We run an inspection service for laying-hen farms with stacked cages, and our staff cannot walk every aisle every day. We need a self-driving robot that drives down the aisles, looks into the cages at each tier and samples the air; we own the machines and repair them ourselves.

1. Aisles are 1.0 m wide. The robot must turn on the spot in them and be no wider than 650 mm.
2. No part of it, in any position, may reach above 2.0 m.
3. It takes visible and thermal pictures of both cage rows without turning round: level at any height from 1.0 to 1.45 m, and up to 40 degrees up and down.
4. It gets from the lowest view to the highest in 10 s, and nothing sinks or drops if power fails.
5. It measures temperature, humidity, ammonia, carbon dioxide and sound near the cages. Cameras and air sensors weigh about 0.5 kg.
6. It drives at 0.4 m/s or more, crosses 8 mm door sills, and climbs and holds on 5 degree ramps.
7. It works 8 hours at an average of 250 W, then finds its charger and is full again in 3 hours. Nothing on board may exceed 60 V.
8. Driving forward, it stops before it touches a person. In other directions a light touch stops it. An emergency stop is within easy reach.
9. Houses reach 30 °C and are dusty and damp, with ammonia in the air. It must stand drips and spray; we take it out before washing down.
10. It weighs no more than 135 kg, and one person can roll a dead one out.
11. Our fitters change wheels, battery and filters on the farm with hand tools.
12. We need 100 a year. This is a premium product: a robot standing idle costs us more than a better part.

The designer's answer:

**What the aisle and the cages ask**

The robot must turn within a 1.0 m circle, yet carry a camera to 1.45 m and see both rows. That makes a short, tall machine, so mass belongs low and the turning axis near the middle. I plan on 120 kg, or 1,177 N.

The worst driving cases are the sill and the ramp. A 5 degree ramp takes 1,177 × sin 5° = 103 N. A 75 mm castor wheel needs 0.78 of its load as push to climb 8 mm.

| Choice | Taken | Alternative | Why it loses |
|---|---|---|---|
| Drive | two wheels mid-length, four castors | driven wheels on the rear castor line | the head's front is then 661 mm from the turning axis: a circle of about 1.35 m |
| View | one head on a lift | fixed cameras at each tier | two visible and thermal pairs per tier, each to be kept clean |
| Lift | 16 × 10 ball screw with motor brake | self-locking 4 mm thread | for 100 mm/s it turns at 1,500 rpm instead of 600, in a nut that slides and wears |
| | | toothed belt | a broken belt drops the head |
| Battery | on the deck, behind the mast | under the deck | 106 mm of room for a pack 240 mm high |

**Keeping the driven wheels on the floor**

With four castors on a stiff frame, fixed driven wheels would hang free in every hollow. Each therefore sits on a trailing arm, pivoted 135 mm ahead of the axle, with 15 mm of travel up and down.

- The spring (3.2 mm wire, 10 coils) gives 6.8 N/mm × 23 mm = 156 N. At the wheel that is 156 × 195/135 = 225 N. About 44 N of drive unit makes 270 N.
- Driving forward presses the wheel down. At friction 0.42 each wheel holds 270/(1 − 0.42 × 75/135) = 352 N and pulls 148 N, so the pair pulls 296 N.
- Backward, the same lever eases the wheels, and the pair pulls 184 N.
- The gearmotor gives 0.64 N m × 40 × 0.9 = 23 N m, or 307 N at a 75 mm radius. Grip is the limit, not torque.

A set screw through the deck on each side bears on a horn of the arm. It lifts the braked wheel about 8 mm, and a dead robot then rolls on its castors.

**Lifting the head through a closed column**

Two extruded posts carry size 15 rails, and four blocks guide the carriage. The head, about 4 kg, hangs 219 mm ahead of the posts: 8.6 N m, or 59 N between blocks 145 mm apart. The rails are chosen for stiffness and life, not strength.

The lift motor gives 0.64 × 2π/0.010 × 0.9 = 362 N. The moving mass, about 7.6 kg, needs 75 N. A 10 mm lead runs back under that weight, so the motor has a power-off brake.

The slot is 55 mm wide, with rubber strips on both edges. An apron travels with the carriage, and one blind above it and one below close the rest at every height.

**Seeing both rows past a long probe**

Tilt comes first, about the line through the slot; pan sits on it. The climate probe reaches 250 mm behind the pan axis, but the column's face is only 85 mm away. The camera therefore swings with its lens towards the column, where the sunshield's corner passes at 78 mm. It works through 206 degrees.

Both axes use the same worm drive: 0.3 N m × 50 × 0.35 = 5 N m. Even if the whole head, about 4 kg, sat as far from the tilt axis as the camera does, 101 mm, it would ask only 4.0 N m. The worm's lead angle, atan(0.8/12) = 3.8 degrees, holds without a brake. A keyed ring and a screw stop each axis 2 degrees outside its working range.

**Pieces and processes at 100 a year**

No mould pays at this volume, so shapes come from sheet, bar, profile and powder.

| Pieces | Material | Process | What it asks of the shape |
|---|---|---|---|
| Frame | mild steel S235 | laser, bend, weld, powder coat | pivot holes reamed in line after welding |
| Covers, deck, skirts | aluminium 5052-H32 | laser, bend, powder coat | open sections, clinch nuts |
| Mast posts, camera tube | aluminium 6063-T6 | sawn profile | one section along the length |
| Bridges, worm cases, mast plates | aluminium 6061-T6 | milling, anodising | related seats bored from one side |
| Swing arms | aluminium 7075-T6 | milling | the same arm on both sides |
| Axles, pins, hollow shafts | stainless steel 303 | turning | seats cut in one chucking |
| Head bracket | stainless steel 304 | laser, bend | one bend |
| Louvres, sensor box, camera nose | PA12 | powder printing, paint | sockets and bosses built in |

Motors, gearboxes, wheels, castors, bearings, rails, screw, battery, drives and sensors are bought.

**Power, air and cables**

A 48 V, 45 Ah pack holds 2,160 Wh. An ideal diode keeps the rear charging bars dead away from the dock. Two fans blow filtered air into the cabinet, and it leaves through a filtered louvre in the back panel, 1,330 mm up.

Power and data for the head run in a drag chain beside the right post. One 5.5 mm cable passes the hollow tilt shaft and twists with it; the pan shaft has a slip ring. Plugs of different duties differ in size or in the angle of their keys.

**Stopping**

The nose scanner's field reaches 350 mm ahead of the bumper. From 0.5 m/s the robot needs 0.11 s × 0.5 m/s + 83 mm, about 140 mm. Down a 5 degree ramp only 184 − 103 = 81 N brake it: 15 J/81 N + 55 mm = 240 mm. In mid-swing the probe stands 178 mm ahead of the bumper, so the field must be set to at least 420 mm. Backward and on the spot the bumpers move at no more than 0.05 m/s, and a contact ribbon on them stops the drives.

**Assembly and service**

The frame gets its wheel drives, castors, skirts, deck and bumpers. The mast is built on the bench with rails, screw and carriage, then bolted on. Electronics, covers and battery follow, and the head and the lidar come last.

With the rear cover and the pack's leads off, two screws free the battery; it slides out 110 mm and is then lifted off by its grips. A wheel comes off by four screws, with the robot raised so that its arm hangs; the release button is held to lift the brake while the wheel is turned to bring each screw below the side plate. With the rear cover off, the cabinet's two filter mats draw upward out of their louvres; the outlet's mat needs the back panel off.

**Easily pushed over, slow to feel a touch**

The safety-rated scanner, the contact edges and the wider-set feet asked for below are not in the model that follows, and they hold up its release.

**Check against the brief**

1. Aisle: met as drawn. 591 mm wide over the bumper screws; the turning circle is about 882 mm with the camera parked sideways. Contact edges 20 mm thick (see 8) make that 631 mm and at most 882 + 2 × 20 × √2 = 939 mm, so turning in an aisle must be tested with them on. Halfway through its swing the probe reaches 515 mm ahead of the axle, so the robot must not turn then.
2. Height: met. The probe's end reaches about 1,803 mm with the lift up and the lens fully down.
3. View: met. Level, the visible lens covers 988 to 1,655 mm and the thermal lens 952 to 1,619 mm; tilt works 45 degrees each way.
4. Lift: 667 mm at 100 mm/s is 6.7 s plus ramps; to be tested. Holding: met. The weight puts 75 × 0.010/2π = 0.12 N m on the brake of a 0.64 N m motor, and worms of 35% efficiency do not run back.
5. Air sensors and payload: met; all sit in the head and weigh 150 + 45 + 70 + 9 + 15 + 1 = 290 g.
6. Speed: met, 0.5 m/s forward. Ramp: met on paper, 103 N against 184 N in the weaker direction. Sill: to be tested forward, missed backward. The front castors ask about 0.78 × (1,177 − 540)/2 = 250 N of the 296 N. The driven wheels need a friction of 0.50 to climb 8 mm from a standstill, so at 0.42 they need a run-up. Backward, 184 N is too little without one, and 0.05 m/s gives none: it must take sills nose first. Whether every door allows that is to be asked of the buyer.
7. Run time: 2,160/250 = 8.6 h with a new pack; to be tested as it ages. Under 43 Ah (43 × 48/250 = 8.3 h) it must be replaced, or too little is left to find the charger. That is only 4% of fade: to serve down to the usual 80%, the pack must have 43/0.8 = 54 Ah (2.7 h at 20 A). Charging: 45 Ah at 20 A is 2.3 h; to be tested, like finding the dock. Voltage: met, 58 V at most.
8. Forward stop: missed. The nose has room for a 54 mm scanner, and I know of no safety-rated one that small; a rated one must be chosen, and the bezel, the skirt and the deck's nose laid out anew round it. Touch stop: missed in part. The ribbons cover both ends of the robot, but not the middle of its sides or the head; on them a touch takes about 200 N by estimate, to be tested. Softer, thicker contact edges must run all round the base, which has 29 mm to spare on each side, and over the front and sides of the sensor box, the part of the head that stands out past it; the camera has only 85 − 78 = 7 mm to the column and can carry none. How the edges pass the bumper screws and the wheels, and how two more cores reach the head, has to be worked out. Emergency stop: met. One button is at the back, at about 0.9 m. From the front one would have to reach round the column to it, so a second sits on the column's left side, 50 mm behind its front and 1.05 m up.
9. Drips, spray and heat: to be tested. The cover joints have no gaskets, so a jet would get in. If the filters halve the fans' flow to 64 m³/h, 250 W warm the air by 12 K, to 42 °C. Dust and ammonia: not shown. The mats stop only coarse dust, and ammonia passes them; before release the boards need a coating, and the bought units proof that they stand it.
10. Mass: 120 kg by estimate, to be weighed. Rolling out: met on a flat floor by the jack screws, at about 0.03 × 1,177 = 35 N. On a 5 degree ramp 103 N must be held by hand, so the rear castors need brakes, which are still to be drawn. An 8 mm sill asks 0.78 × 1,177/2 = 459 N from a standstill, too much for one person without a run-up or a board. Two 100 mm wedges must therefore come with it (1,177/2 × 8/100 = 47 N); they are not in the model yet. Three quarters of a turn more on each jack screw, 35 mm from the arm's pivot, adds 0.75 × 1.25 × 135/35 = 3.6 mm and lifts the wheels clear of the sill.
11. Service: met for battery and filters. A wheel change needs blocks under the robot and power to lift the wheel's brake, so on a dead one it is missed: each side plate needs a notch that bares all four screws.
12. Volume: met by the processes. Cost: not costed.

One weak spot remains. The base is narrow: swivelled inward, the castors stand on average 138 mm from the middle, so a sideways push of about 1,177 × 138/1,660 = 98 N at the top starts to tip it. The far castors lift sooner, at (1,177 − 540) × 138/1,660 = 53 N, as the driven wheels' springs carry 540 N. The bumper blocks therefore reach down as feet, 270 mm from the middle and 12 mm over the floor, clear of sills. The robot leans 12/(270 − 138) = 0.091, or 5.2 degrees, onto them. With its centre of gravity about 500 mm up by estimate, that costs 45 mm, and a push of 1,177 × (270 − 45)/1,660 = 160 N at most still tips it, to be tested. This stays open: the feet must move out under the contact edges, and the buyer be asked what push it must stand.

With its lower buffer straight on the column's rib, the lift would bring the head within a finger's thickness of the lidar. The buffer stands on a 110 mm post instead: the lens still gets down to 988 mm, and a hand has about 116 mm of room. The lift drive also trips at 60 N over the head's weight.

design.py (build123d, millimetres) builds the pieces and their assembly, and ends with product, the parts list, where each made piece names the folder of its shop programs. Its other words: bodies: what moves as one, the first standing still; joins: how the copies of a body hold; joints: a tree, each at 0 in the pose drawn; stops: copies that meet at the end of a range; couples: gears, screws, belts and cables; rolls: how it runs on the floor; springs: their two ends; cables: drawn only; order: each copy with the way it comes from, and how far; show: about six seconds of the product at work; along: threaded on before the wire is fixed; slings: cloth or cord fast to two bodies; yearly: how many are made in a year; spec: the ratings, loads, sizes and flows of such a product; drives: what moves each axis; tools: tool points with their payload; unit: two parts of one bought reducer or screw. Part 1 of 6:

FILE: design.py
"""Poultry house inspection robot: a wheeled base, a column with a screw lift, and a camera head that tilts and pans."""

import math
from functools import cache

from build123d import *


SIDES = (-1, 1)
UP, DOWN, LEFT, RIGHT, FRONT, BACK = (0, 0, 1), (0, 0, -1), (-1, 0, 0), (1, 0, 0), (0, -1, 0), (0, 1, 0)
PITCH = {3: 0.5, 4: 0.7, 5: 0.8, 6: 1, 8: 1.25}  # ISO metric coarse threads
CLEAR = {3: 3.4, 4: 4.5, 5: 5.5, 6: 6.6, 8: 9}  # ISO 273 medium clearance holes
CLINCH = {4: (5.4, 7.9, 2), 5: (6.4, 8.7, 2), 6: (8.7, 11, 4)}  # self-clinching nuts: hole, body, height
WELD_NUT = (10.5, 14, 6.5)  # DIN 929 M8: pilot, flats, height
B6005, B6805, B6804, B6802, B625, B7001, B6000 = (25, 47, 12), (25, 37, 7), (20, 32, 7), (15, 24, 5), (5, 16, 5), (12, 28, 8), (10, 26, 8)  # ISO 15 bearings
PILOT, LEAD_HOLE, GROMMET, DRIVER_HOLE = 2.4, 9, 14, 9  # holes for 2.9 tapping screws, a lead with its plug, split grommets (a USB-C or M8 plug passes), and to pass a screw and its driver
DOWEL = 4  # ISO 2338 pins, in reamed holes
GAP = 0.3  # round printed pieces
LEAD_IN = 0.5  # chamfer of the fitting bores
EDGE_BREAK = 0.3  # of the cut edges that a hand meets

# Chassis
HALF, REAR, SHOULDER_Y, SHOULDER_R, CORNER_R = 260, 305, -232, 40, 12
NOSE_HALF, NOSE_Y, NOSE_Z, NOSE_LEAN = 150, -310, 128, 12
DECK, DECK_T, CREASE_Y = 170, 3, -235
SLOPE = math.degrees(math.atan2(DECK - NOSE_Z, CREASE_Y - NOSE_Y))
SLOPE_PLANE = Plane((0, CREASE_Y, DECK), RIGHT, Vector(UP).rotate(Axis.X, SLOPE))
NOSE_PLANE = Plane((0, NOSE_Y, NOSE_Z), RIGHT, Vector(FRONT).rotate(Axis.X, NOSE_LEAN))
SKIRT_T, SKIRT_LOW, SKIRT_LIP, SKIRT_R, FRONT_SKIRT_END, REAR_SKIRT_END = 1.5, 65, 9, 6, -85, 122
RELIEF_HALF, RELIEF_Z = 114, 122  # the skirt's rim steps down on each side of the bezel
BEZEL_TOP, BEZEL_FOOT, BEZEL_LOW, BEZEL_BACK, BEZEL_WALL = 57, 29, 83, -262, 6
CHEEK_SLIT, CHEEK_SLIT_AT, CHEEK_SLIT_PITCH, CHEEK_SLIT_LEAN = (13, 2.4, 1.5), (20, 124), 6.5, 55
SCANNER_D, SCANNER_Z, SCANNER_T, BROW_Y = 54, 113, 8, -290  # the deck overhangs the scanner as far as its brow
FRAME_T, FRAME_TOP, FRAME_Y, FRAME_CUT = 6, DECK - DECK_T, (-228, 291), (215, -205)
WALL_X, WALL_LOW = HALF - SKIRT_T, 55
FRAME_LOW, FRAME_X = FRAME_TOP - FRAME_T, WALL_X - FRAME_T
CABLE_WAY, CABLE_WAY_Y, ENTRY_HOLES = (112, 36), -132, (130, 32)  # the cut-out and holes of a 24-pole industrial connector
DECK_ENTRY = (147, 58, 17)  # a split frame that seals the cables into the column, above any water on the deck
FRONT_SKIRT_SCREWS, REAR_SKIRT_SCREWS = [(-101, 152), (-160, 150), (-160, 82)], [(152, 152), (212, 152), (220, 82)]
WINDOW, WINDOW_T, WINDOW_YS, WINDOW_Z, RANGER = (40, 24), SKIRT_T, (-128, 180), 130, (30, 16)
SONAR_D, SONAR_FACE, SONAR_L = 18, 24, 22
SONAR_NOSE, SONAR_CORNER, SONAR_REAR = (120, -25), (210, 110), (150, 110)
BUMPER_D, BUMPER_WALL, BUMPER_R, BUMPER_X, BUMPER_Z = 22, 2, 45, 281, 68
FRONT_BUMPER = [(BUMPER_X, -38), (BUMPER_X, -243), (166, -323), (-166, -323), (-BUMPER_X, -243), (-BUMPER_X, -38)]
REAR_BUMPER = [(BUMPER_X, 92), (BUMPER_X, 330), (-BUMPER_X, 330), (-BUMPER_X, 92)]
BLOCK, BLOCK_YS, BLOCK_PITCH = (55, 16, BUMPER_X - BUMPER_D / 2 - WALL_X), (-78, 178), 32
TIP_FOOT = (30, 12)  # each bumper block reaches down as a foot, against tipping: width, and height over the floor, clear of sills and of a ramp's crest
CORE_D, CORE_L = BUMPER_D - 2 * BUMPER_WALL - 0.2, 50  # the bumper screws clamp through it
RIBBON, RIBBON_START, RIBBON_LEAD = (9, 2.5), 24, 26  # a contact ribbon on each bumper's crest, from beside its blocks
RIBBON_SOCKET, RIBBON_THREAD, RIBBON_Z = (13, 13, 12), 10, 84  # each ribbon plugs into the right side plate, so that its bumper comes off
HANDLE, HANDLE_Y, HANDLE_Z, HANDLE_BAR, HANDLE_PITCH, HANDLE_BORE, HANDLE_BEVEL = (196, 34, 14), 18, 152, 12, 164, 11, 1
TRAY, TRAY_Y, TRAY_CUT, TRAY_RIM, TRAY_BEVEL, MAT_T = (134, 96, 10), -230, 22, 5, 3, 2
TRAY_SCREWS, BEACON, BEACON_Y = [(s * 45, 25) for s in SIDES], (36, 14, 10), -33
LAMP, LAMP_X, LAMP_Y, LAMP_LEAN, LAMP_SCREW_Y = (46, 16, 4), 122, -194, 30, -9
LAMP_LEAD, LAMP_HOLE, LAMP_BORE = (9, 4), 12, 8  # the lamp's plug drops through its holder
CONTACT_BLOCK, CONTACT, CONTACT_Z, CONTACT_PITCH, CONTACT_BORE, CONTACT_GRIP = (104, 30, 56), (96, 16, 4), 133, 36, 9.5, 24.5  # two level bars, one above the other
CONTACT_STUD_X, TERMINAL, TERMINAL_ROOM = 5, (11, 11, 1), (24, 12)  # each bar has a stud for its lead's angled ring terminal: reach, height, thickness

# Running gear
WHEEL_D, WHEEL_W, GEAR_X, ARM_X, ARM_T = 150, 32, 168, 182, 12  # the treads stand 55 below the side plates
AXLE_Z = WHEEL_D / 2
# The arms trail, so that driving presses the wheels on the floor and braking eases them.
PIVOT_Y, STOP_ARM, STOP_LEAN, PIN_D, SLEEVE_D, SLEEVE_BORE, SLEEVE_L, STOP_D, STOP_HOLE, SWING = -135, 45, 30, 12, 22, 14, 81.2, 18, 28, 6.35
STOP_Y, STOP_RISE = PIVOT_Y - STOP_ARM * math.sin(math.radians(STOP_LEAN)), STOP_ARM * math.cos(math.radians(STOP_LEAN))
LUG_X, LUG_W, LUG_WAY, PIN_SINK = 168.5, 40, (-236, 126), 3
# Five and a half turns of a jack screw on the arm's horn lift its braked wheel off the floor, so that a dead robot rolls on its castors.
JACK_Y, JACK_L, JACK_TURNS, JACK_SWING, HORN = -170, 30, 5.5, 3.6, 21
SPRING_Y, SPRING_D, SPRING_WIRE, SPRING_COILS, SPRING_FREE, SEAT_T, SEAT_FLOOR, TOE = 60, 28, 3.2, 10, 106, 4, 6.5, 5  # 270 N on each wheel
SPRING_L = FRAME_LOW - AXLE_Z + TOE - 2 * SEAT_T
SERVO, SERVO_PILOT, SERVO_PCD, SERVO_SHAFT = 60, 50, 70, 14  # 60 mm servo and gearbox flange
# A wheel is free after 10.5 outward, and drops out inside the side plate; with the arm hanging, its screws turn past below the plate's edge.
HUB_D, HUB_FLANGE, HUB_L, HUB_SEAT, WHEEL_PCD, WHEEL_SEAT, WHEEL_DISH, AXLE_FLANGE = 58, (84, 8), 42, 8, 46, 49, 8, 6
FRONT_CASTOR, REAR_CASTOR = (152, -230), (185, 240)
STIRRUP, STIRRUP_T, STIRRUP_R = (112, 78), 8, 10

# Column and cabinet
COLUMN, FACE_Y, COLUMN_BACK, TOP, COVER_T, COVER_R, CAP_T = 145, -180, 120, 1660, 1.5, 12, 2
PLINTH_Z, BAND, SLOT, SLOT_LIP, RETURN_X, SEAL = 200, (532, 575), 55, 9, 122, (10, 7)
COVER_TOP = TOP - CAP_T
SEAL_Z = (BAND[1] + 0.5, COVER_TOP - 0.5)
TRIM, ROW_X = (22, 15), 134
CABINET_Y, CABINET_BACK, ROOF, HOOD_LOW, HOOD_TOP, STRIPE, STRIPE_T = COLUMN_BACK + TRIM[1], 300, (885, 832), 760, 915, (757, 777), 1
ROOF_ANGLE = math.degrees(math.atan2(ROOF[0] - ROOF[1], CABINET_BACK - CABINET_Y))
ROOF_PLANE = Plane((0, CABINET_Y + COVER_T, ROOF[0]), RIGHT, Vector(UP).rotate(Axis.X, -ROOF_ANGLE))
ROW = [190, 240, 490, 553, 595, 738, 902, 1150, 1400, 1630]  # heights of the cover screws
TAB_X, TAB, TAB_Y = 85, (50, 28), FACE_Y + 18
DOOR_ROW, STRIPE_X = [280, 530, 710], 60
LOUVRE, LOUVRE_AT, LOUVRE_DEEP, SLATS, FAN, FAN_HOLES = (88, 120), (218, 665), 18, 11, (80, 25), 71.5
FILTER_T, FILTER_Z, FILTER_TAB = 6, -10.5, 8  # a mat between slats and fan, drawn out upward
OUTLET_Z = 1330  # the air leaves by a third louvre and mat in the back panel
STOP_AT, KEY_AT, PUSH_ATS, AERIAL_ATS, PANEL_HOLE = (0, 110), (65, 110), [(-55, 110), (110, 110)], [(-40, 45), (110, 45)], 22.3  # on the roof; the push buttons are reset and release
SIDE_STOP = (-130, 1050)  # a second stop button, on the left cover near the column's front
LIDAR_D, LIDAR_BANDS, LIDAR_Y, SHELF_Z, SHELF_T = 103, (22, 63, 21), -315, 528, 4
SHELF_HALF, SHELF_NECK, SHELF_Y, SHELF_LOW, SHELF_LIP = 55, 27, (-368, -250), 473, 493
SHELF_SCREWS, LIDAR_SCREWS = [(s * 16, z) for s in SIDES for z in (483, 507)], [(s * 30, k * 30) for s in SIDES for k in SIDES]
EYE, EYE_Z, EYE_SCREW_X = (112, 24, 25), 507, 36
LEDGE_Z, LEDGE_Y, LEDGE_T, LEDGE_SCREWS, DOCK_EYE, DOCK_EYE_Y = 221, -245, 3, [(s * 14, 207) for s in SIDES], (35, 35, 32), -224

# Mast and lift
PAD, PAD_Y, PAD_T, FOOT_T = (230, 138), -23, 10, 12
PAD_SCREWS = [(s * 103, PAD_Y + k * 52) for s in SIDES for k in SIDES]
POST, POST_X, POST_Y, POST_WALL, POST_CORES, POST_THREAD, CROWN_T = (40, 80), 70, -46, 4.5, (24, 58), 24, 12
POST_Z = (FRAME_TOP + PAD_T + FOOT_T, COVER_TOP - CROWN_T)
RAIL_Z, RAIL_L, RAIL_PITCH, RAIL_H, RAIL_BLOCKS, RAIL_HOLES = 610, 1020, 60, 28, (770, 915), 26  # size 15 profile rail
RAIL_ROW = [RAIL_Z + RAIL_PITCH * (k + 0.5) for k in range(RAIL_L // RAIL_PITCH)]
RAIL_W, RAIL_PIN_ZS = 15, (670, 1120, 1570)  # the left rail is laid against three pins; the right one is tightened as the carriage runs along it
DOWEL_X = (RAIL_W + DOWEL) / 2
SCREW_Y, SCREW_D, LEAD, NUT_D, NUT_PCD, NUT_Z, NUT_BLOCK = -50, 16, 10, 28, 38, 796, (60, 48, 36)  # 16 x 10 ball screw
BRIDGE_T, BRIDGE_EAR, THRUST_Z, MOTOR_Z, BRIDGE_PITCH, THRUST_BORE, KEEPER, KEEPER_HOLES = 26, 14, 545, 456, 13, 24, (50, 3), 36
CLAMP_NOTCH = (28, 10)  # in the motor bridge, for the key of the coupling's lower clamp screw
GREASE_Z, GREASE_WAY = NUT_Z + NUT_BLOCK[2] / 2, 3  # the nut is greased from behind, with the back panel off and the lift up
NIP = 0.2  # the thrust bearings stand proud of their bridge, so that the keeper clamps them
THRUST_SEAT, THRUST_BRIDGE_Z = 2 * B7001[2] - NIP, THRUST_Z - NIP - BRIDGE_T
RIB_HALF, RIB_T, RIB_TOP, RIB_SCREW_Z = 118, 3, 606, 596
CARRIAGE_HALF, CARRIAGE_T, CARRIAGE_Z, BUFFER, BUFFER_X = 88, 10, (710, 954), 20, 45
BUFFER_POST = 110  # the lower buffer stands on a post, so that a hand has room between the head and the lidar
CARRIAGE_Y = POST_Y - RAIL_H - CARRIAGE_T
LIFT = (BAND[1] + BUFFER_POST + BUFFER - CARRIAGE_Z[0], POST_Z[1] - BUFFER - CARRIAGE_Z[1])
SWITCH_ZS, SWITCH_YS = (750, 790, 1602), (-36, -24)
CHAIN_X, CHAIN_T, CHAIN_R, CHAIN_LOOP, CHAIN_ENDS = (93, 118), 14, 45, 785, (870, 1200)
CHAIN_Y = CARRIAGE_Y + CARRIAGE_T / 2
CHAIN_EARS, CHAIN_FEET = [(68, 858), (80, 858)], [(24, 1178), (24, 1192)]
ROLLER, ROLLER_Y, BLIND_T, BLIND_RIB, BLIND_PITCH, BLIND_END = (48, 38, 38), -152, 0.6, 0.4, 10, 10  # two blinds shut the slot: one winds on a sprung roller under the cap, one on the rib
APRON_W, APRON_T = 52, 3  # the plate that runs behind the slot's seals, between the blinds
BUFFER_STROKE = 5  # each buffer can give at least so much before a roller is met: by the apron below, by the tilt motor above
APRON_LOW = BAND[1] + BUFFER_POST + ROLLER[2] + BUFFER_STROKE - LIFT[0]

# Worm drive of tilt and pan, about its output shaft
CASE_X, CASE_FRONT, CASE_H, CASE_BACK, CASE_BORE = (-30, 42), -28, 68, [(39, 0), (45, 29), (21, 68)], 44
MODULE, TEETH, WORM_D, WORM_Z, WORM_HALF, FACE_W, BACKLASH = 0.8, 50, 12, 40, 10, 8, 0.15
WORM_X, WORM_LEAD = (MODULE * TEETH + WORM_D) / 2, math.pi * MODULE
HELIX = math.degrees(math.atan(MODULE / WORM_D))
BASE, BASE_T, BASE_HOLES, GROOVE = 52, 16, 39, (14, 12)
NECK_D, NECK_TOP, NECK_PCD, SHAFT_D, SHAFT_BORE, LOWER_Z, UPPER_Z, KEY_W, KEY_L = 32, 83, 23, 20, 12, 23, 55, 4, 20
FLANGE_T, FLANGE_SCREWS, LINER_HOLE = 3, [(-19, 34), (-19, 58), (30, 10)], SHAFT_BORE + 1
BLIND_SCREWS, APRON_SCREWS = [(s * 10, -22) for s in SIDES], [(s * 20, 14) for s in SIDES]
RING_D, RING_T, RING_Z, END_SCREW = (28, 43), 5.5, 47, 5  # a keyed ring on each output shaft, ground on both faces, whose gap ends on a screw
SHIM_T, SUPPORT_T = 0.5, 2  # DIN 988; the shim is picked in steps of 0.1, so that the retaining ring just enters
WAVE, WAVE_T, WAVE_H = (26.4, 31.6), 0.4, 1.6  # two nested wave washers, each 3 high when free, push the lower bearing's sliding outer ring with 100 N
TILT_RANGE, PAN_RANGE = (-47, 47), (-15, 195)  # from stop to stop; the controller keeps 2 inside them

# Head, about the tilt axis
TILT_Z, TILT, PAN_AXIS = 872, 15, -265
NECK_Y = CARRIAGE_Y - BASE_T - NECK_TOP
BRACKET_HALF, BRACKET_T, BRACKET_TOP, BRACKET_Z, BRACKET_END = 32, 4, 22, -40, -380
BOX_X, BOX_Y, BOX_TOP, BOX_WALL, NOTCH, LID_T = (-30, 122), (-421, PAN_AXIS + CASE_FRONT - GAP), 50, 2.5, (2, -361, -10), 2
BOX_SCREWS, GAS_CELLS, MIC_AT = [(22, -318), (22, -371), (-18, -371)], [(78, -392), (78, -362)], (78, -330)
GAS_CELL, PARTITION_X, BOX_PORT, BOX_PORT_AT = (20, 24), 60, (36, 16), (-326, -22)  # a wall shuts the board's room off from the motor's
ENTRY_R, ENTRY_RIM = 6, 2  # a split membrane plate seals the leads into that wall
JUNCTION, JUNCTION_Y = (24, 30, 14), -209  # the head's one cable is unplugged here, right at the neck
LID_AT, LID_SCREWS = (BOX_X[1], sum(BOX_Y) / 2, (BOX_TOP + BRACKET_Z) / 2), (114, 76)
GASKET_T, GASKET_SEAT, LID_BOSS = 1, 0.8, 10  # under the lid: free, and squeezed
HEAD_BOARD, HEAD_BOARD_HOLES, STANDOFF, BOARD_T = (100, 64), (90, 54), 10, 1.6
TUBE, TUBE_R, TUBE_WALL, TUBE_X, PLUG_L, END_T, END_BEVEL = (66, 84), 20, 3, (-122, 56), 12, 4, 1.5
SHIELD_X, SHIELD_T, SHIELD_GAP, SHIELD_LOW = (-128, 68), 2, 3, 3
SHIELD_SCREWS = (TUBE_X[0] + PLUG_L / 2, TUBE_X[1] - PLUG_L / 2)
PROBE_D, PROBE_L, PROBE_Z, PROBE_THREAD = 28, 124, -4, 16
ZOOM, ZOOM_Z, THERMAL, THERMAL_Z, PANE, THERMAL_LENS = (72, 40, 40), 15, (34, 26, 26), -21, 30, 20
NET_SWITCH, NET_SWITCH_X = (36, 20, 26), -62
NET_SWITCH_SCREWS = [(NET_SWITCH_X + s * 10, ZOOM_Z) for s in SIDES]
CAMERA_SCREWS, THERMAL_SCREWS = [(-12, ZOOM_Z), (28, ZOOM_Z)], [(16, -15), (34, -15)]
SLED_X, SLED_H, SLED_PAD, SLED_PAD_AT, SLED_SCREWS = (-82, 42), 42, (30, 11), (25, -14.5), [(-45, -3), (25, -3)]  # it leads the cameras' 8.5 W into the tube

# Electrics
BATTERY, BATTERY_Y, CRADLE_Z, CRADLE_T, CRADLE_HALF, CRADLE_END = (236, 225, 240), 50, 203, 3, 86, 294
GUIDE_X, GUIDE_TOP, FRONT_STOP_W = BATTERY[0] / 2 + 0.5, 225, 120
STUD, STUD_Y, DRAW = (8, 5), 20, 110  # the pack's stud ends its slide while it still stands on the cradle; lifted by its grips, it comes free
GRIP, GRIP_Z = (110, 32, 28), 185
CRADLE_SCREWS, BATTERY_SCREWS = [(s * 102, y) for s in SIDES for y in (90, 270)], [(s * 65, 283) for s in SIDES]
DECK_SCREWS, NOSE_SCREWS = [(s * 100, -150) for s in SIDES], [(s * 76, -71) for s in SIDES]
PILLAR, PANEL_HALF, PANEL_Z, PANEL_T, PILLAR_ZS, DUCT_ZS = 100, 118, (447, 842), 3, (456, 833), (572, 698)
PANEL_Y = POST_Y + POST[1] + PILLAR + PANEL_T
UNITS = {"Computer": ((-42, 772), (140, 100, 55)), "Router": ((76, 772), (64, 100, 30)), "Lift drive": ((-82, 506), (60, 76, 36)), "Tilt drive": ((-32, 506), (30, 76, 50))}
DIN_Z, DIN_L, DIN_T, DIN_SCREWS, MODULE_H, MODULE_DEEP = 635, 212, 7.5, (-POST_X, POST_X), 70, 62  # 35 x 7.5 rail to EN 60715
BAY_Y, BAY_ZS = POST_Y + POST[1], (1000, 1170)  # two more rails lie across the posts, behind the back panel
DIN = {  # each module's rail, its width, and the x of its copies
    "Breaker": (0, 18, -89), "Fuse block": (0, 26, -67), "Charge diode": (0, 22, -42), "Converter 24 V": (0, 38, -11), "Converter 12 V": (0, 30, 24), "Motion controller": (0, 58, 69),
    "Sensor hub": (1, 90, 0), "Safety relay": (1, 58, 75),
    "Drive bus": (2, 30, -90), "Contactor": (2, 27, -15, -61), "Precharge relay": (2, 18, -38), "Wheel drive": (2, 44, 21, 66), "Head terminal": (2, 16, 97),
}
POWER_BOARD, POWER_BOARD_HOLES, POWER_BOARD_AT = (120, 76), (110, 66), (52, 510)
POWER_TERMINALS = {**{name: (14 * k - 42, -28) for k, name in enumerate(("supply", "relay", "controller", "left fan", "right fan"))}, "stop loop": (-34, 28), "tilt": (-12, 28), "head": (12, 28), "bus": (34, 28)}
HEAD_TERMINALS = {"bus": (31, 25), "motor": (6, -25), "encoder": (12, 25), "ammonia": (-32, -25), "carbon dioxide": (-14, -25), "microphone": (28, -25)}
BOARD_R, BOARD_HOLE = 2, 3.2


def on(point, way, across=None):
    """The place at a point whose z runs along way."""
    return Location(Plane(origin=point, x_dir=across, z_dir=way))


def grid(pitch_x, pitch_y=None):
    return [(s * pitch_x / 2, k * (pitch_y or pitch_x) / 2) for s in SIDES for k in SIDES]


def ring(pcd):
    """Four places on the diagonals of a bolt circle."""
    return grid(pcd / math.sqrt(2))


def about(middle, size):
    return middle - size / 2, middle + size / 2


def block(xs, ys, zs, mode=Mode.ADD):
    with Locations((sum(xs) / 2, sum(ys) / 2, sum(zs) / 2)):
        Box(*(abs(b - a) for a, b in (xs, ys, zs)), mode=mode)


def rod(point, way, d, length, mode=Mode.ADD):
    with Locations(on(point, way)):
        Cylinder(d / 2, length, align=(Align.CENTER, Align.CENTER, Align.MIN), mode=mode)


def holes(points, face, d, depth):
    """Holes into a face that looks along face."""
    with Locations(*[on(p, face) for p in points]):
        Cylinder(d / 2, depth, align=(Align.CENTER, Align.CENTER, Align.MAX), mode=Mode.SUBTRACT)


def seat(point, face, d, depth, chamfer=LEAD_IN):
    """A fitting bore with its lead-in."""
    holes([point], face, d, depth)
    with Locations(on(point, face)):
        Cone(d / 2, d / 2 + chamfer, chamfer, align=(Align.CENTER, Align.CENTER, Align.MAX), mode=Mode.SUBTRACT)


def tapped(points, face, d, depth):
    """Blind threads, drilled three pitches deeper."""
    holes(points, face, d, depth)
    holes(points, face, d - PITCH[d], depth + 3 * PITCH[d])


def countersunk(points, face, d, depth):
    """Clearance holes for ISO 10642 screws."""
    holes(points, face, CLEAR[d], depth)
    with Locations(*[on(p, face) for p in points]):
        Cone(d / 2, 1.12 * d, 0.62 * d, align=(Align.CENTER, Align.CENTER, Align.MAX), mode=Mode.SUBTRACT)


def outline(plane, points):
    """A sketch through corners (u, v), or (u, v, radius) where they are rounded."""
    with BuildSketch(plane) as sketch:
        with BuildLine():
            Polyline(*[p[:2] for p in points], close=True)
        make_face()
        for p in points:
            if len(p) > 2:
                fillet(sketch.vertices().sort_by_distance(p[:2])[0], p[2])
    return sketch.sketch


def rounded(plane, size, radius, *middles):
    with BuildSketch(plane) as sketch:
        with Locations(*middles or [(0, 0)]):
            RectangleRounded(size[0], size[1], radius)
    return sketch.sketch


def parallel(points, distance):
    """An open line moved to its left."""
    points = [Vector(*p[:2]) for p in points]
    left = [Vector(UP).cross(b - a).normalized() for a, b in zip(points, points[1:])]
    shifts = [left[0], *((m + n) / (1 + m.dot(n)) for m, n in zip(left, left[1:])), left[-1]]
    return [tuple(p + s * distance)[:2] for p, s in zip(points, shifts)]


def strip(plane, points, t, r=None):
    """The section of a folded sheet whose metal lies left of the line; a third number at a corner is its own inner radius."""
    near, far = [p[:2] for p in points], parallel(points, t)
    for k, (a, b, c) in enumerate(zip(points, points[1:], points[2:]), 1):
        inner, turns_left = b[2] if len(b) > 2 else r or t, (b[0] - a[0]) * (c[1] - b[1]) > (b[1] - a[1]) * (c[0] - b[0])
        near[k], far[k] = (*near[k], inner + t * turns_left), (*far[k], inner + t * (not turns_left))
    return outline(plane, near + far[::-1])


def rim(sheet, facing):
    """The cut edges round one skin of a folded sheet and round its windows."""
    skin, edges = [sheet.faces().filter_by(lambda f: f.normal_at().dot(Vector(facing)) > 0.999).sort_by(SortBy.AREA)[-1]], []
    for face in skin:
        for edge in face.edges().filter_by(lambda e: not e.is_closed):
            other = next(f for f in sheet.faces() if f != face and edge in f.edges())
            if other.normal_at(edge @ 0.5).dot(face.normal_at(edge @ 0.5)) < 0.999:
                edges.append(edge)
            elif other not in skin:
                skin.append(other)
    return ShapeList(edges)


def turn(profile):
    """Revolves a half section of (diameter, z) about z."""
    revolve(outline(Plane.XZ, [(d / 2, z) for d, z in profile]), Axis.Z)


def both(half):
    """A symmetric outline from its right half."""
    return [*half, *((-p[0], *p[1:]) for p in half[::-1])]


def threads(points, face, d, depth):
    return [{"male": False, "d": d, "pitch": PITCH[d], "from": list(p), "to": list(Vector(p) - Vector(face) * depth)} for p in points]


# ---------------------------------------------------------------- welded frame

PIVOTS = [(PIVOT_Y, AXLE_Z), (STOP_Y, AXLE_Z + STOP_RISE)]
JACKS = [(s * ARM_X, JACK_Y) for s in SIDES]
RIBBON_YS = [y + k * RIBBON_LEAD for y, k in zip(BLOCK_YS, SIDES)]
BUMPER_SCREWS = [y + k * BLOCK_PITCH / 2 for y in BLOCK_YS for k in SIDES]
HANDLE_SCREWS = [HANDLE_Y + k * HANDLE_PITCH / 2 for k in SIDES]
ENTRY_SCREWS = [(x, CABLE_WAY_Y + y) for x, y in grid(*ENTRY_HOLES)]
TRIM_FEET = [(s * ROW_X, COLUMN_BACK + TRIM[1] / 2) for s in SIDES]
CONTACT_SCREWS = [(s * 40, REAR - CONTACT_BLOCK[1] + 9) for s in SIDES]
LAMP_SPIGOTS = [(k * LAMP_LEAD[0], LAMP_LEAD[1]) for k in SIDES]
LAMP_SCREWS, LAMP_LEADS = ([(s * LAMP_X + x, LAMP_Y + y) for s in SIDES for x, y in points] for points in ([(0, LAMP_SCREW_Y)], LAMP_SPIGOTS))
TRAY_FEET = [(x, TRAY_Y + y) for x, y in TRAY_SCREWS]


def make_frame_plate():
    well = (GEAR_X + WHEEL_SEAT - WHEEL_DISH - 6, 45)
    with BuildPart() as plate:
        extrude(outline(Plane.XY, both([(FRAME_CUT[0], FRAME_Y[0]), (FRAME_X, FRAME_CUT[1]), (FRAME_X, -well[1]), (well[0], -well[1], 8), (*well, 8), (FRAME_X, well[1]), (FRAME_X, FRAME_Y[1])])), FRAME_T, UP)
        extrude(rounded(Plane.XY, CABLE_WAY, 4, (0, CABLE_WAY_Y)), FRAME_T, mode=Mode.SUBTRACT)
        for d, points in ((3, LAMP_SCREWS), (4, ENTRY_SCREWS + TRAY_FEET), (5, [(s * ARM_X, SPRING_Y) for s in SIDES] + CONTACT_SCREWS), (6, DECK_SCREWS + CRADLE_SCREWS), (CLEAR[5], TRIM_FEET), (LAMP_HOLE, LAMP_LEADS), (WELD_NUT[0] + 0.2, JACKS)):
            holes(points, DOWN, d, FRAME_T)
    return plate.part


def side_plate(side):
    with BuildPart() as plate:
        extrude(outline(Plane.YZ, [(FRAME_CUT[1], WALL_LOW, 6), (FRAME_Y[1], WALL_LOW, 6), (FRAME_Y[1], FRAME_TOP), (FRAME_CUT[1], FRAME_TOP)]), FRAME_T / 2, both=True)
        extrude(rounded(Plane.YZ, [v + 0.4 for v in RANGER], 2, *[(y, WINDOW_Z) for y in WINDOW_YS]), FRAME_T / 2, both=True, mode=Mode.SUBTRACT)
        for d, points in ((4, FRONT_SKIRT_SCREWS + REAR_SKIRT_SCREWS), (6, [(y, BUMPER_Z) for y in BUMPER_SCREWS] + [(y, HANDLE_Z) for y in HANDLE_SCREWS]), (PIN_D, PIVOTS)):
            holes([(FRAME_T / 2, *p) for p in points], RIGHT, d, FRAME_T)
        if side > 0:  # M10 x 1 for the sockets of the contact ribbons
            holes([(FRAME_T / 2, y, RIBBON_Z) for y in RIBBON_YS], RIGHT, RIBBON_THREAD, FRAME_T)
        for p in PIVOTS:  # the pins' heads lie flush under the skirt
            seat((side * FRAME_T / 2, *p), (side, 0, 0), PIN_D, FRAME_T, PIN_SINK)
    return plate.part


def make_left_side_plate():
    return side_plate(-1)


def make_right_side_plate():
    return side_plate(1)


def make_pivot_lug():  # it reaches forward under the nose and carries a front castor
    (front, back), foot = about(PIVOT_Y, LUG_W), CASTOR_H + STIRRUP_T
    tip, heel = about(FRONT_CASTOR[1], CASTOR_PL - 8)
    with BuildPart() as lug:
        extrude(outline(Plane.YZ, [(front, WALL_LOW + 2, 15), (back, WALL_LOW + 2, 15), (back, FRAME_LOW), (FRAME_Y[0], FRAME_LOW), (tip, foot + 20, 6), (tip, foot), (heel + 10, foot, 4)]), FRAME_T / 2, both=True)
        holes([(FRAME_T / 2, *p) for p in PIVOTS], RIGHT, PIN_D, FRAME_T)
        holes([(FRAME_T / 2, *LUG_WAY)], RIGHT, GROMMET, FRAME_T)
    return lug.part


def make_castor_pad():
    with BuildPart() as pad:
        extrude(rounded(Plane.XY, (CASTOR_PW + 4, CASTOR_PL + 4), 8), STIRRUP_T)
        holes(grid(CASTOR_HY, CASTOR_HX), DOWN, 8, STIRRUP_T)
    return pad.part


def make_castor_stirrup():
    half, high = STIRRUP[0] / 2, FRAME_LOW - CASTOR_H
    with BuildPart() as stirrup:
        extrude(strip(Plane.XZ, [(-half, high), (-half, 0), (half, 0), (half, high)], STIRRUP_T, STIRRUP_R), STIRRUP[1] / 2, both=True)
        holes(grid(CASTOR_HY, CASTOR_HX), DOWN, 8, STIRRUP_T)
    return stirrup.part


def make_mast_pad():
    with BuildPart() as pad:
        extrude(rounded(Plane.XY, PAD, 6, (0, PAD_Y)), PAD_T)
        holes(PAD_SCREWS, DOWN, 8, PAD_T)
    return pad.part


def unit_feet(size):
    """Two tapped holes under a bought unit, on its diagonal."""
    return [(s * (size[0] / 2 - 8), s * (size[1] / 2 - 8), 0) for s in SIDES]


# ---------------------------------------------------------------- deck, skirts, bumpers

FRONT_PLAN = [(0, NOSE_Y), (NOSE_HALF, NOSE_Y), (HALF, SHOULDER_Y), (HALF, FRONT_SKIRT_END)]
CORNER_WAY = Vector(SHOULDER_Y - NOSE_Y, NOSE_HALF - HALF).normalized()
CORNER_SONAR = Vector(SONAR_CORNER[0], NOSE_Y + (SONAR_CORNER[0] - NOSE_HALF) * (SHOULDER_Y - NOSE_Y) / (HALF - NOSE_HALF), SONAR_CORNER[1])
SONARS = [(NOSE_PLANE.from_local_coords(SONAR_NOSE), NOSE_PLANE.z_dir), (CORNER_SONAR, CORNER_WAY), (Vector(SONAR_REAR[0], REAR, SONAR_REAR[1]), Vector(BACK))]
SONAR_PLACES = [on((s * p.X, p.Y, p.Z), (s * w.X, w.Y, w.Z)) for p, w in SONARS for s in SIDES]
SCANNER_SCREWS = [(s * 21, 0, 0) for s in SIDES]
BEACON_LEAD = (0, -19)


def make_deck():
    inner = parallel(FRONT_PLAN, SKIRT_T + GAP)
    edge, run, waist = inner[2][0], 1 / math.cos(math.radians(SLOPE)), HALF - 16
    tip, back = (inner[1][1] - CREASE_Y) * run, REAR - SKIRT_T - GAP
    with BuildPart() as deck:
        extrude(strip(Plane.YZ, [(back, DECK), (CREASE_Y, DECK), (NOSE_Y, NOSE_Z)], DECK_T, 4), edge, both=True)
        for s in SIDES:
            flat = [(edge, -214), (waist + 4, -231), (waist, -231), (waist, -240), (HALF, -240), (HALF, -214)]
            nose = [(waist, -5), (inner[1][0], tip), (BEZEL_TOP, tip), (BEZEL_TOP, tip - 20), (HALF, tip - 20), (HALF, -5)]
            extrude(outline(Plane.XY.offset(DECK), [(s * x, y) for x, y in flat]), 10, DOWN, mode=Mode.SUBTRACT)
            extrude(outline(SLOPE_PLANE, [(s * x, y) for x, y in nose]), DECK_T, both=True, mode=Mode.SUBTRACT)
        extrude(outline(SLOPE_PLANE, both([(BEZEL_TOP - 4, (BROW_Y - CREASE_Y) * run, 3), (BEZEL_TOP, tip), (BEZEL_TOP, tip - 20)])), DECK_T, both=True, mode=Mode.SUBTRACT)
        fillet(deck.edges().filter_by(Axis.Z).group_by(Axis.Y)[-1], CORNER_R)
        top = Plane.XY.offset(DECK - DECK_T)
        extrude(rounded(top, [v + 14 for v in PAD], 10, (0, PAD_Y)), DECK_T, mode=Mode.SUBTRACT)
        extrude(rounded(top, CABLE_WAY, 4, (0, CABLE_WAY_Y)), DECK_T, mode=Mode.SUBTRACT)
        for d, points in ((CLEAR[3], LAMP_SCREWS), (CLEAR[4], ENTRY_SCREWS + TRAY_FEET), (CLEAR[5], TRIM_FEET), (CLEAR[6], DECK_SCREWS + CRADLE_SCREWS), (LAMP_HOLE, LAMP_LEADS), (CLEAR[8], JACKS)):
            holes([(*p, DECK) for p in points], UP, d, DECK_T)
        holes([SLOPE_PLANE.from_local_coords(p) for p in NOSE_SCREWS], SLOPE_PLANE.z_dir, CLEAR[3], DECK_T)
        holes([SLOPE_PLANE.from_local_coords(BEACON_LEAD)], SLOPE_PLANE.z_dir, GROMMET, DECK_T)
    return deck.part


def skirt_sides(screws, window_y, block_y):
    """Screw holes, the window and the notch round the bumper block, on both sides."""
    for s in SIDES:
        side = Plane.YZ.offset(s * (HALF - SKIRT_T / 2))
        holes([(s * HALF, *p) for p in screws], (s, 0, 0), CLEAR[4], SKIRT_T)
        extrude(rounded(side, [v + 0.4 for v in WINDOW], 3, (window_y, WINDOW_Z)), SKIRT_T, both=True, mode=Mode.SUBTRACT)
        extrude(rounded(side, (BLOCK[0] + 10, 56), 8, (block_y, SKIRT_LOW)), SKIRT_T, both=True, mode=Mode.SUBTRACT)


def skirt_lip(face, margin):
    """The foot of a flat face, bent outward; it stops short of both ends."""
    edge, out = face.edges().sort_by(Axis.Z)[0], face.normal_at()
    level = Vector(out.X, out.Y).normalized()
    run = level.cross(Vector(UP))
    first = min(edge @ 0, edge @ 1, key=run.dot) + run * margin
    with BuildSketch(Plane(origin=first, x_dir=level, z_dir=run)) as foot:
        centre = Vector(level.dot(out), out.Z) * SKIRT_T
        with BuildLine():
            lean = math.degrees(math.asin(-out.Z))
            inner, outer = (CenterArc(centre, r, 180 - lean, 90 + lean) for r in (SKIRT_T, 2 * SKIRT_T))
            Polyline(inner @ 1, (SKIRT_LIP, (inner @ 1).Y), (SKIRT_LIP, (outer @ 1).Y), outer @ 1)
            Line(inner @ 0, outer @ 0)
        make_face()
    extrude(foot.sketch, edge.length - 2 * margin, run)


def skirt_edges(sheet, facing):
    """A skirt's rim, ends and windows, and the long edges of its lips."""
    edges = rim(sheet, facing)
    return edges.filter_by(lambda e: e.center().Z > SKIRT_LOW + SKIRT_T or e.center().Z < SKIRT_LOW - SKIRT_T + EDGE_BREAK and e.length > SKIRT_LIP)


def folded_front_skirt():
    with BuildPart() as room:
        extrude(outline(Plane.XY.offset(SKIRT_LOW), both([FRONT_PLAN[1], (*FRONT_PLAN[2], SHOULDER_R), FRONT_PLAN[3]])), DECK - SKIRT_LOW, UP)
        split(bisect_by=NOSE_PLANE, keep=Keep.BOTTOM)
        split(bisect_by=SLOPE_PLANE.offset(-0.2), keep=Keep.BOTTOM)
        fillet(room.faces().filter_by(NOSE_PLANE)[0].edges().sort_by(lambda e: abs(e.center().X))[-2:], 2 * SKIRT_T)
    walls = [f for f in room.faces() if abs(f.normal_at().Z) < 0.5 and f.normal_at().Y < 0.5]
    with BuildPart() as skirt:
        for wall in walls:
            thicken(wall, -SKIRT_T)
            if wall.geom_type == GeomType.PLANE and wall.normal_at().Y < -0.5:
                skirt_lip(wall, 14)
        notch = both([(BEZEL_FOOT, BEZEL_LOW), (BEZEL_TOP, RELIEF_Z), (RELIEF_HALF - 3, RELIEF_Z), (RELIEF_HALF + 3, NOSE_Z + 6)])
        extrude(outline(NOSE_PLANE, [(x, (z - NOSE_Z) / math.cos(math.radians(NOSE_LEAN))) for x, z in notch]), 3, both=True, mode=Mode.SUBTRACT)
        for place in SONAR_PLACES[:4]:
            with Locations(place):
                Cylinder(SONAR_D / 2, 3 * SKIRT_T, mode=Mode.SUBTRACT)
        skirt_sides(FRONT_SKIRT_SCREWS, WINDOW_YS[0], BLOCK_YS[0])
        fillet(skirt.edges().filter_by(Axis.X).group_by(Axis.Y)[-1], SKIRT_R)
    return skirt.part


def make_front_skirt():  # its edges are brushed all round; the break is not drawn along its lower side edges and the nose's two short steps
    with BuildPart() as skirt:
        add(folded_front_skirt())
        steps = lambda e: e.center().Z > SKIRT_LOW and RELIEF_HALF < abs(e.center().X) < NOSE_HALF - SKIRT_R
        chamfer(skirt_edges(skirt.part, NOSE_PLANE.z_dir).filter_by(steps, reverse=True), EDGE_BREAK)
    return skirt.part


def folded_rear_skirt():
    with BuildPart() as skirt:
        extrude(strip(Plane.XY.offset(SKIRT_LOW), both([(HALF, REAR_SKIRT_END), (HALF, REAR, CORNER_R)]), SKIRT_T), DECK - SKIRT_LOW, UP)
        skirt_lip(skirt.faces().sort_by(Axis.Y)[-1], 4)
        holes([p.position for p in SONAR_PLACES[4:]], BACK, SONAR_D, SKIRT_T)
        extrude(rounded(Plane.XZ.offset(-REAR), (CONTACT_BLOCK[0] + 4, CONTACT_BLOCK[2] + 2), 2, (0, FRAME_LOW - CONTACT_BLOCK[2] / 2)), SKIRT_T, FRONT, mode=Mode.SUBTRACT)
        skirt_sides(REAR_SKIRT_SCREWS, WINDOW_YS[1], BLOCK_YS[1])
        fillet(skirt.edges().filter_by(Axis.X).group_by(Axis.Y)[0], SKIRT_R)
    return skirt.part


def make_rear_skirt():  # its edges are brushed all round; the break is not drawn along its lower side edges
    with BuildPart() as skirt:
        add(folded_rear_skirt())
        chamfer(skirt_edges(skirt.part, BACK), EDGE_BREAK)
    return skirt.part


def make_nose_bezel():
    back, floor = Plane.XZ.offset(-BEZEL_BACK), BEZEL_BACK - BEZEL_WALL
    with BuildPart() as bezel:
        extrude(outline(back, both([(BEZEL_FOOT - GAP, BEZEL_LOW + GAP), (BEZEL_TOP - GAP, RELIEF_Z + GAP), (BEZEL_TOP - GAP, DECK)])), BEZEL_BACK - NOSE_Y, FRONT)
        block(about(0, 72), (floor - 26, BEZEL_BACK), (BEZEL_LOW - 3, BEZEL_LOW + 12))
        split(bisect_by=NOSE_PLANE, keep=Keep.BOTTOM)
        split(bisect_by=SLOPE_PLANE.offset(-DECK_T), keep=Keep.BOTTOM)
        for s, p in zip(SIDES, NOSE_SCREWS):  # pads under the deck's nose
            extrude(rounded(SLOPE_PLANE.offset(-DECK_T), (26, 12), 2, (p[0] - s * 7, p[1])), -12)
        mouth = both([(BEZEL_FOOT - 2, BEZEL_LOW + 2), (BEZEL_TOP - 3, RELIEF_Z), (BEZEL_TOP - 3, DECK)])
        throat = both([(14, BEZEL_LOW + 1), (SCANNER_D / 2 + 3, SCANNER_Z - 18), (SCANNER_D / 2 + 3, DECK)])
        loft([outline(Plane.XZ.offset(-NOSE_Y + 1), mouth), outline(Plane.XZ.offset(-floor), throat)], ruled=True, mode=Mode.SUBTRACT)
        rod((0, floor, SCANNER_Z), FRONT, SCANNER_D + 1, SCANNER_T + 2, Mode.SUBTRACT)
        for s in SIDES:  # three slanted slits in each cheek
            lip, root = Vector(s * mouth[1][0], NOSE_Y - 1), Vector(s * throat[1][0], floor)
            with BuildSketch(Plane(lip, root - lip, (root - lip).cross(Vector(UP)))):
                with Locations(CHEEK_SLIT_AT), GridLocations(CHEEK_SLIT_PITCH, 1, 3, 1):
                    SlotOverall(*CHEEK_SLIT[:2], rotation=-CHEEK_SLIT_LEAN)
            extrude(amount=CHEEK_SLIT[2], both=True, mode=Mode.SUBTRACT)
        holes([(0, BEZEL_BACK, SCANNER_Z)], BACK, 14, BEZEL_WALL)
        holes([(x, BEZEL_BACK, SCANNER_Z) for x, _, _ in SCANNER_SCREWS], BACK, CLEAR[3], BEZEL_WALL)
        holes([SLOPE_PLANE.from_local_coords((*p, -DECK_T)) for p in NOSE_SCREWS], SLOPE_PLANE.z_dir, PILOT, 10)
    return bezel.part


def make_side_window():
    with BuildPart() as window:
        extrude(rounded(Plane.XY, WINDOW, 3), -WINDOW_T)
    return window.part


def bumper(path, screws):
    with BuildPart() as tube:
        with BuildLine() as centre:
            FilletPolyline(*path, radius=BUMPER_R)
        with BuildSketch(Plane((*path[0], 0), RIGHT, BACK)):
            Circle(BUMPER_D / 2)
            Circle(BUMPER_D / 2 - BUMPER_WALL, mode=Mode.SUBTRACT)
        sweep(path=centre.wire())
        for s in SIDES:
            holes([(s * (BUMPER_X + BUMPER_D / 2), y, 0) for y in screws], (s, 0, 0), CLEAR[6], BUMPER_D)
    return tube.part


def make_front_bumper():
    return bumper(FRONT_BUMPER, BUMPER_SCREWS[:2])


def make_rear_bumper():
    return bumper(REAR_BUMPER, BUMPER_SCREWS[2:])


def make_ribbon(path, start):  # a bought contact ribbon, stuck on from one side round to the other
    with BuildPart() as ribbon:
        with BuildLine() as centre:
            FilletPolyline((BUMPER_X, start), *path[1:-1], (-BUMPER_X, start), radius=BUMPER_R)
        with BuildSketch(Plane((BUMPER_X, start, 0), RIGHT, BACK)):
            Circle(BUMPER_D / 2 + RIBBON[1])
            Circle(BUMPER_D / 2, mode=Mode.SUBTRACT)
            Rectangle(BUMPER_D, RIBBON[0], align=(Align.MIN, Align.CENTER), mode=Mode.INTERSECT)
        sweep(path=centre.wire())
    return ribbon.part


CORE_OUT = [(CORE_D - 2, -CORE_L / 2), (CORE_D, 1 - CORE_L / 2), (CORE_D, CORE_L / 2)]
CORE_HOLES = [(CORE_D / 2, 0, s * BLOCK_PITCH / 2) for s in SIDES]


def make_bumper_core():
    with BuildPart() as core:
        lathe(CORE_OUT)
        holes(CORE_HOLES, RIGHT, CLEAR[6], CORE_D)
    return core.part


def make_bumper_block():
    with BuildPart() as spacer:
        w, h, (foot, gap) = BLOCK[0] / 2, BLOCK[1] / 2, TIP_FOOT
        extrude(outline(Plane.XY, both([(foot / 2, gap - BUMPER_Z, 10), (foot / 2, -h, 4), (w, -h, 4), (w, h, 4)])), BLOCK[2], UP)
        holes([(s * BLOCK_PITCH / 2, 0) for s in SIDES], DOWN, CLEAR[6], BLOCK[2])
    return spacer.part


def make_handle():
    half, out, t, leg = HANDLE[0] / 2, HANDLE[1], HANDLE[2], HANDLE_PITCH / 2 - 11
    screws = [(s * HANDLE_PITCH / 2, out, 0) for s in SIDES]
    with BuildPart() as handle:
        extrude(outline(Plane.XY, both([(leg - 14, out - HANDLE_BAR, 5), (leg, 12, 5), (leg, 0), (half, 0), (half, out - 9, 3), (half - 9, out, 3)])), t / 2, both=True)
        chamfer(handle.faces().filter_by(Axis.Z).edges(), HANDLE_BEVEL)
        holes(screws, BACK, CLEAR[6], out)
        holes(screws, BACK, HANDLE_BORE, out - 10)
    return handle.part


def tray_plan(inset):
    x, y, cut = TRAY[0] / 2 - inset, TRAY[1] / 2 - inset, TRAY_CUT - 0.6 * inset
    return both([(x - cut, -y, 6), (x, cut - y, 6), (x, y, 4.5)])


def make_front_tray():
    floor = TRAY[2] - MAT_T
    with BuildPart() as tray:
        extrude(outline(Plane.XY, tray_plan(0)), TRAY[2], UP)
        chamfer(tray.faces().sort_by(Axis.Z)[-1].edges(), TRAY_BEVEL)
        extrude(outline(Plane.XY.offset(floor), tray_plan(TRAY_RIM)), MAT_T, UP, mode=Mode.SUBTRACT)
        countersunk([(*p, floor) for p in TRAY_SCREWS], UP, 4, floor)
        holes([(0, BEACON_Y + 3)], DOWN, LEAD_HOLE, floor)
    return tray.part


def make_tray_mat():
    with BuildPart() as mat:
        extrude(outline(Plane.XY, tray_plan(TRAY_RIM + GAP)), MAT_T, UP)
        extrude(rounded(Plane.XY, [v + 1 for v in BEACON[:2]], 2, (0, BEACON_Y)), MAT_T, mode=Mode.SUBTRACT)
    return mat.part


LAMP_PLANE = Plane((0, 0, 3), RIGHT, Vector(FRONT).rotate(Axis.X, -LAMP_LEAN))


def make_lamp_holder():
    crest = LAMP_PLANE.from_local_coords((0, LAMP[1] - 1))
    with BuildPart() as holder:
        extrude(outline(Plane.YZ, [(LAMP_SCREW_Y - 4, 0), (11, 0), (11, crest.Z), (crest.Y, crest.Z), (0, 3), (LAMP_SCREW_Y - 4, 3)]), 16, both=True)
        holes([(0, LAMP_SCREW_Y)], DOWN, CLEAR[3], 3)
        for p in LAMP_SPIGOTS:  # they clock the holder and line the lead's way through deck and frame
            rod(p, DOWN, LAMP_HOLE - 2 * GAP, DECK_T + FRAME_T)
        holes([(*p, -DECK_T - FRAME_T) for p in LAMP_SPIGOTS], DOWN, LAMP_BORE, DECK_T + FRAME_T + crest.Z)
    return holder.part


CONTACT_HOLES, CONTACT_ZS, BEACON_SINK = [(k * 26, 0, 0) for k in SIDES], about(CONTACT_Z, CONTACT_PITCH), BEACON[2] - CONTACT[2]
CONTACT_STUD = (CONTACT_STUD_X, 0, 0)
REAR_BEACON = on((0, REAR - BEACON_SINK, CONTACT_Z), BACK, RIGHT)

BEACON_SCREWS = [REAR_BEACON * on((x, y, BEACON_SINK - CONTACT_BLOCK[1]), DOWN) for x, y, _ in unit_feet(BEACON)]


def make_contact_block():  # its back face is y = 0 and its top z = 0; a docking receiver looks out between the bars
    with BuildPart() as carrier:
        block(about(0, CONTACT_BLOCK[0]), (-CONTACT_BLOCK[1], 0), (-CONTACT_BLOCK[2], 0))
        tapped([(x, 0, z - FRAME_LOW) for z in CONTACT_ZS for x, _, _ in CONTACT_HOLES], BACK, 4, 10)
        extrude(rounded(Plane.XZ, [v + 0.4 for v in BEACON[:2]], 2.2, (0, CONTACT_Z - FRAME_LOW)), BEACON_SINK, mode=Mode.SUBTRACT)
        holes([(0, 0, CONTACT_Z - FRAME_LOW)], BACK, LEAD_HOLE, CONTACT_BLOCK[1])
        extrude(rounded(Plane.XZ, TERMINAL_ROOM, 5, *[(0, z - FRAME_LOW) for z in CONTACT_ZS]), CONTACT_BLOCK[1], mode=Mode.SUBTRACT)
        holes([p.position - Vector(0, REAR, FRAME_LOW) for p in BEACON_SCREWS], FRONT, CLEAR[3], CONTACT_BLOCK[1])
        feet = [(x, y - REAR, -CONTACT_BLOCK[2]) for x, y in CONTACT_SCREWS]
        holes(feet, DOWN, CLEAR[5], CONTACT_BLOCK[2])
        holes(feet, DOWN, CONTACT_BORE, CONTACT_BLOCK[2] - CONTACT_GRIP)
    return carrier.part


def make_charging_contact():
    with BuildPart() as contact:
        extrude(rounded(Plane.XY, CONTACT, 4), -CONTACT[2])
        countersunk([*CONTACT_HOLES, CONTACT_STUD], UP, 4, CONTACT[2])
    return contact.part


# ---------------------------------------------------------------- wheel drives


def make_swing_arm():
    boss, toe, crown, nose = HUB_FLANGE[0] / 2, SPRING_Y + SPRING_D / 2, STOP_RISE + HORN, JACK_Y - 11
    horn = [(PIVOT_Y - 14, -HORN, 18), (nose, crown - 26, 20), (nose, crown, 3), (PIVOT_Y - 5, crown, 15), (PIVOT_Y + 23, HORN, 12)]
    with BuildPart() as arm:
        with BuildSketch(Plane.YZ) as side:
            Circle(boss)
            add(outline(Plane.XY, [(toe, -TOE, 2), (toe, -TOE - 20, 6), (0, -30), *horn, (0, 30), (0, -TOE)]))
            fillet(side.vertices().filter_by(lambda v: abs(Vector(v).length - boss) < 0.01 and v.X < 0), 8)
            fillet(side.vertices().filter_by(lambda v: abs(Vector(v).length - boss) < 0.01 and v.X > 0), 5)
        extrude(amount=ARM_T / 2, both=True)
        for d, points in ((CLEAR[5], ring(SERVO_PCD)), (STOP_HOLE, [(STOP_Y, STOP_RISE)])):
            holes([(ARM_T / 2, *p) for p in points], RIGHT, d, ARM_T)
        for s in SIDES:  # the same arm serves on both sides
            seat((s * ARM_T / 2, 0, 0), (s, 0, 0), HUB_D, ARM_T)
            seat((s * ARM_T / 2, PIVOT_Y, 0), (s, 0, 0), SLEEVE_D, ARM_T)
        tapped([(0, SPRING_Y, -TOE)], UP, 5, 9)
    return arm.part


SLEEVE_X = LUG_X + (FRAME_X - LUG_X - SLEEVE_L) / 2
SLEEVE_STEP = ARM_X + ARM_T / 2 - SLEEVE_X
SLEEVE_OUT = [(SLEEVE_D - 1, 0), (SLEEVE_D + 0.05, 1), (SLEEVE_D + 0.05, SLEEVE_STEP), (25, SLEEVE_STEP), (25, SLEEVE_L)]
PIN_L = WALL_X - LUG_X + FRAME_T
PIN_OUT, PIN_GROOVE = [(PIN_D - 1, -PIN_L - 4.5), (PIN_D - 0.05, -PIN_L - 4), (PIN_D - 0.05, -PIN_SINK), (PIN_D + 4.95, 2.5 - PIN_SINK), (PIN_D + 4.95, 0)], (11.5, -PIN_L - 1.6, -PIN_L - 0.5)
SEAT_OUT, SEAT_IN = [(SPRING_D, 0), (SPRING_D, SEAT_T), (21, SEAT_T), (21, 12), (18, 16)], [(CLEAR[5], 0), (CLEAR[5], SEAT_FLOOR), (10, SEAT_FLOOR), (10, 16)]
HUB_RIM = HUB_FLANGE[0] - 2 * EDGE_BREAK
HUB_OUT = [(HUB_RIM, 0), (HUB_FLANGE[0], EDGE_BREAK), (HUB_FLANGE[0], HUB_FLANGE[1] - EDGE_BREAK), (HUB_RIM, HUB_FLANGE[1]),
           (HUB_D - 0.04, HUB_FLANGE[1]), (HUB_D - 0.04, HUB_L - 1), (HUB_D - 2, HUB_L)]
HUB_IN = [(SERVO_PILOT, 0), (SERVO_PILOT, 3.5), (42, 3.5), (42, HUB_SEAT), (47, HUB_SEAT), (47, HUB_L - 0.6), (48.2, HUB_L)]  # for two 6005 and a 30 x 47 seal
HUB_GROOVE = (49.5, HUB_SEAT + 24, HUB_SEAT + 25.85)  # DIN 472
AXLE_OUT = [(24, HUB_SEAT - 4), (25, HUB_SEAT - 3.5), (25, HUB_SEAT + 24), (29, HUB_SEAT + 24), (30, HUB_SEAT + 25), (30, WHEEL_SEAT - AXLE_FLANGE), (60, WHEEL_SEAT - AXLE_FLANGE), (60, WHEEL_SEAT), (29.95, WHEEL_SEAT), (29.95, WHEEL_SEAT + 2.5)]
AXLE_GROOVE, AXLE_KEY = (23.9, HUB_SEAT - 1.3, HUB_SEAT), (5, 9.3)  # DIN 471, DIN 6885


def bore(d, outside):
    return [(d, outside[0][1]), (d, outside[-1][1])]
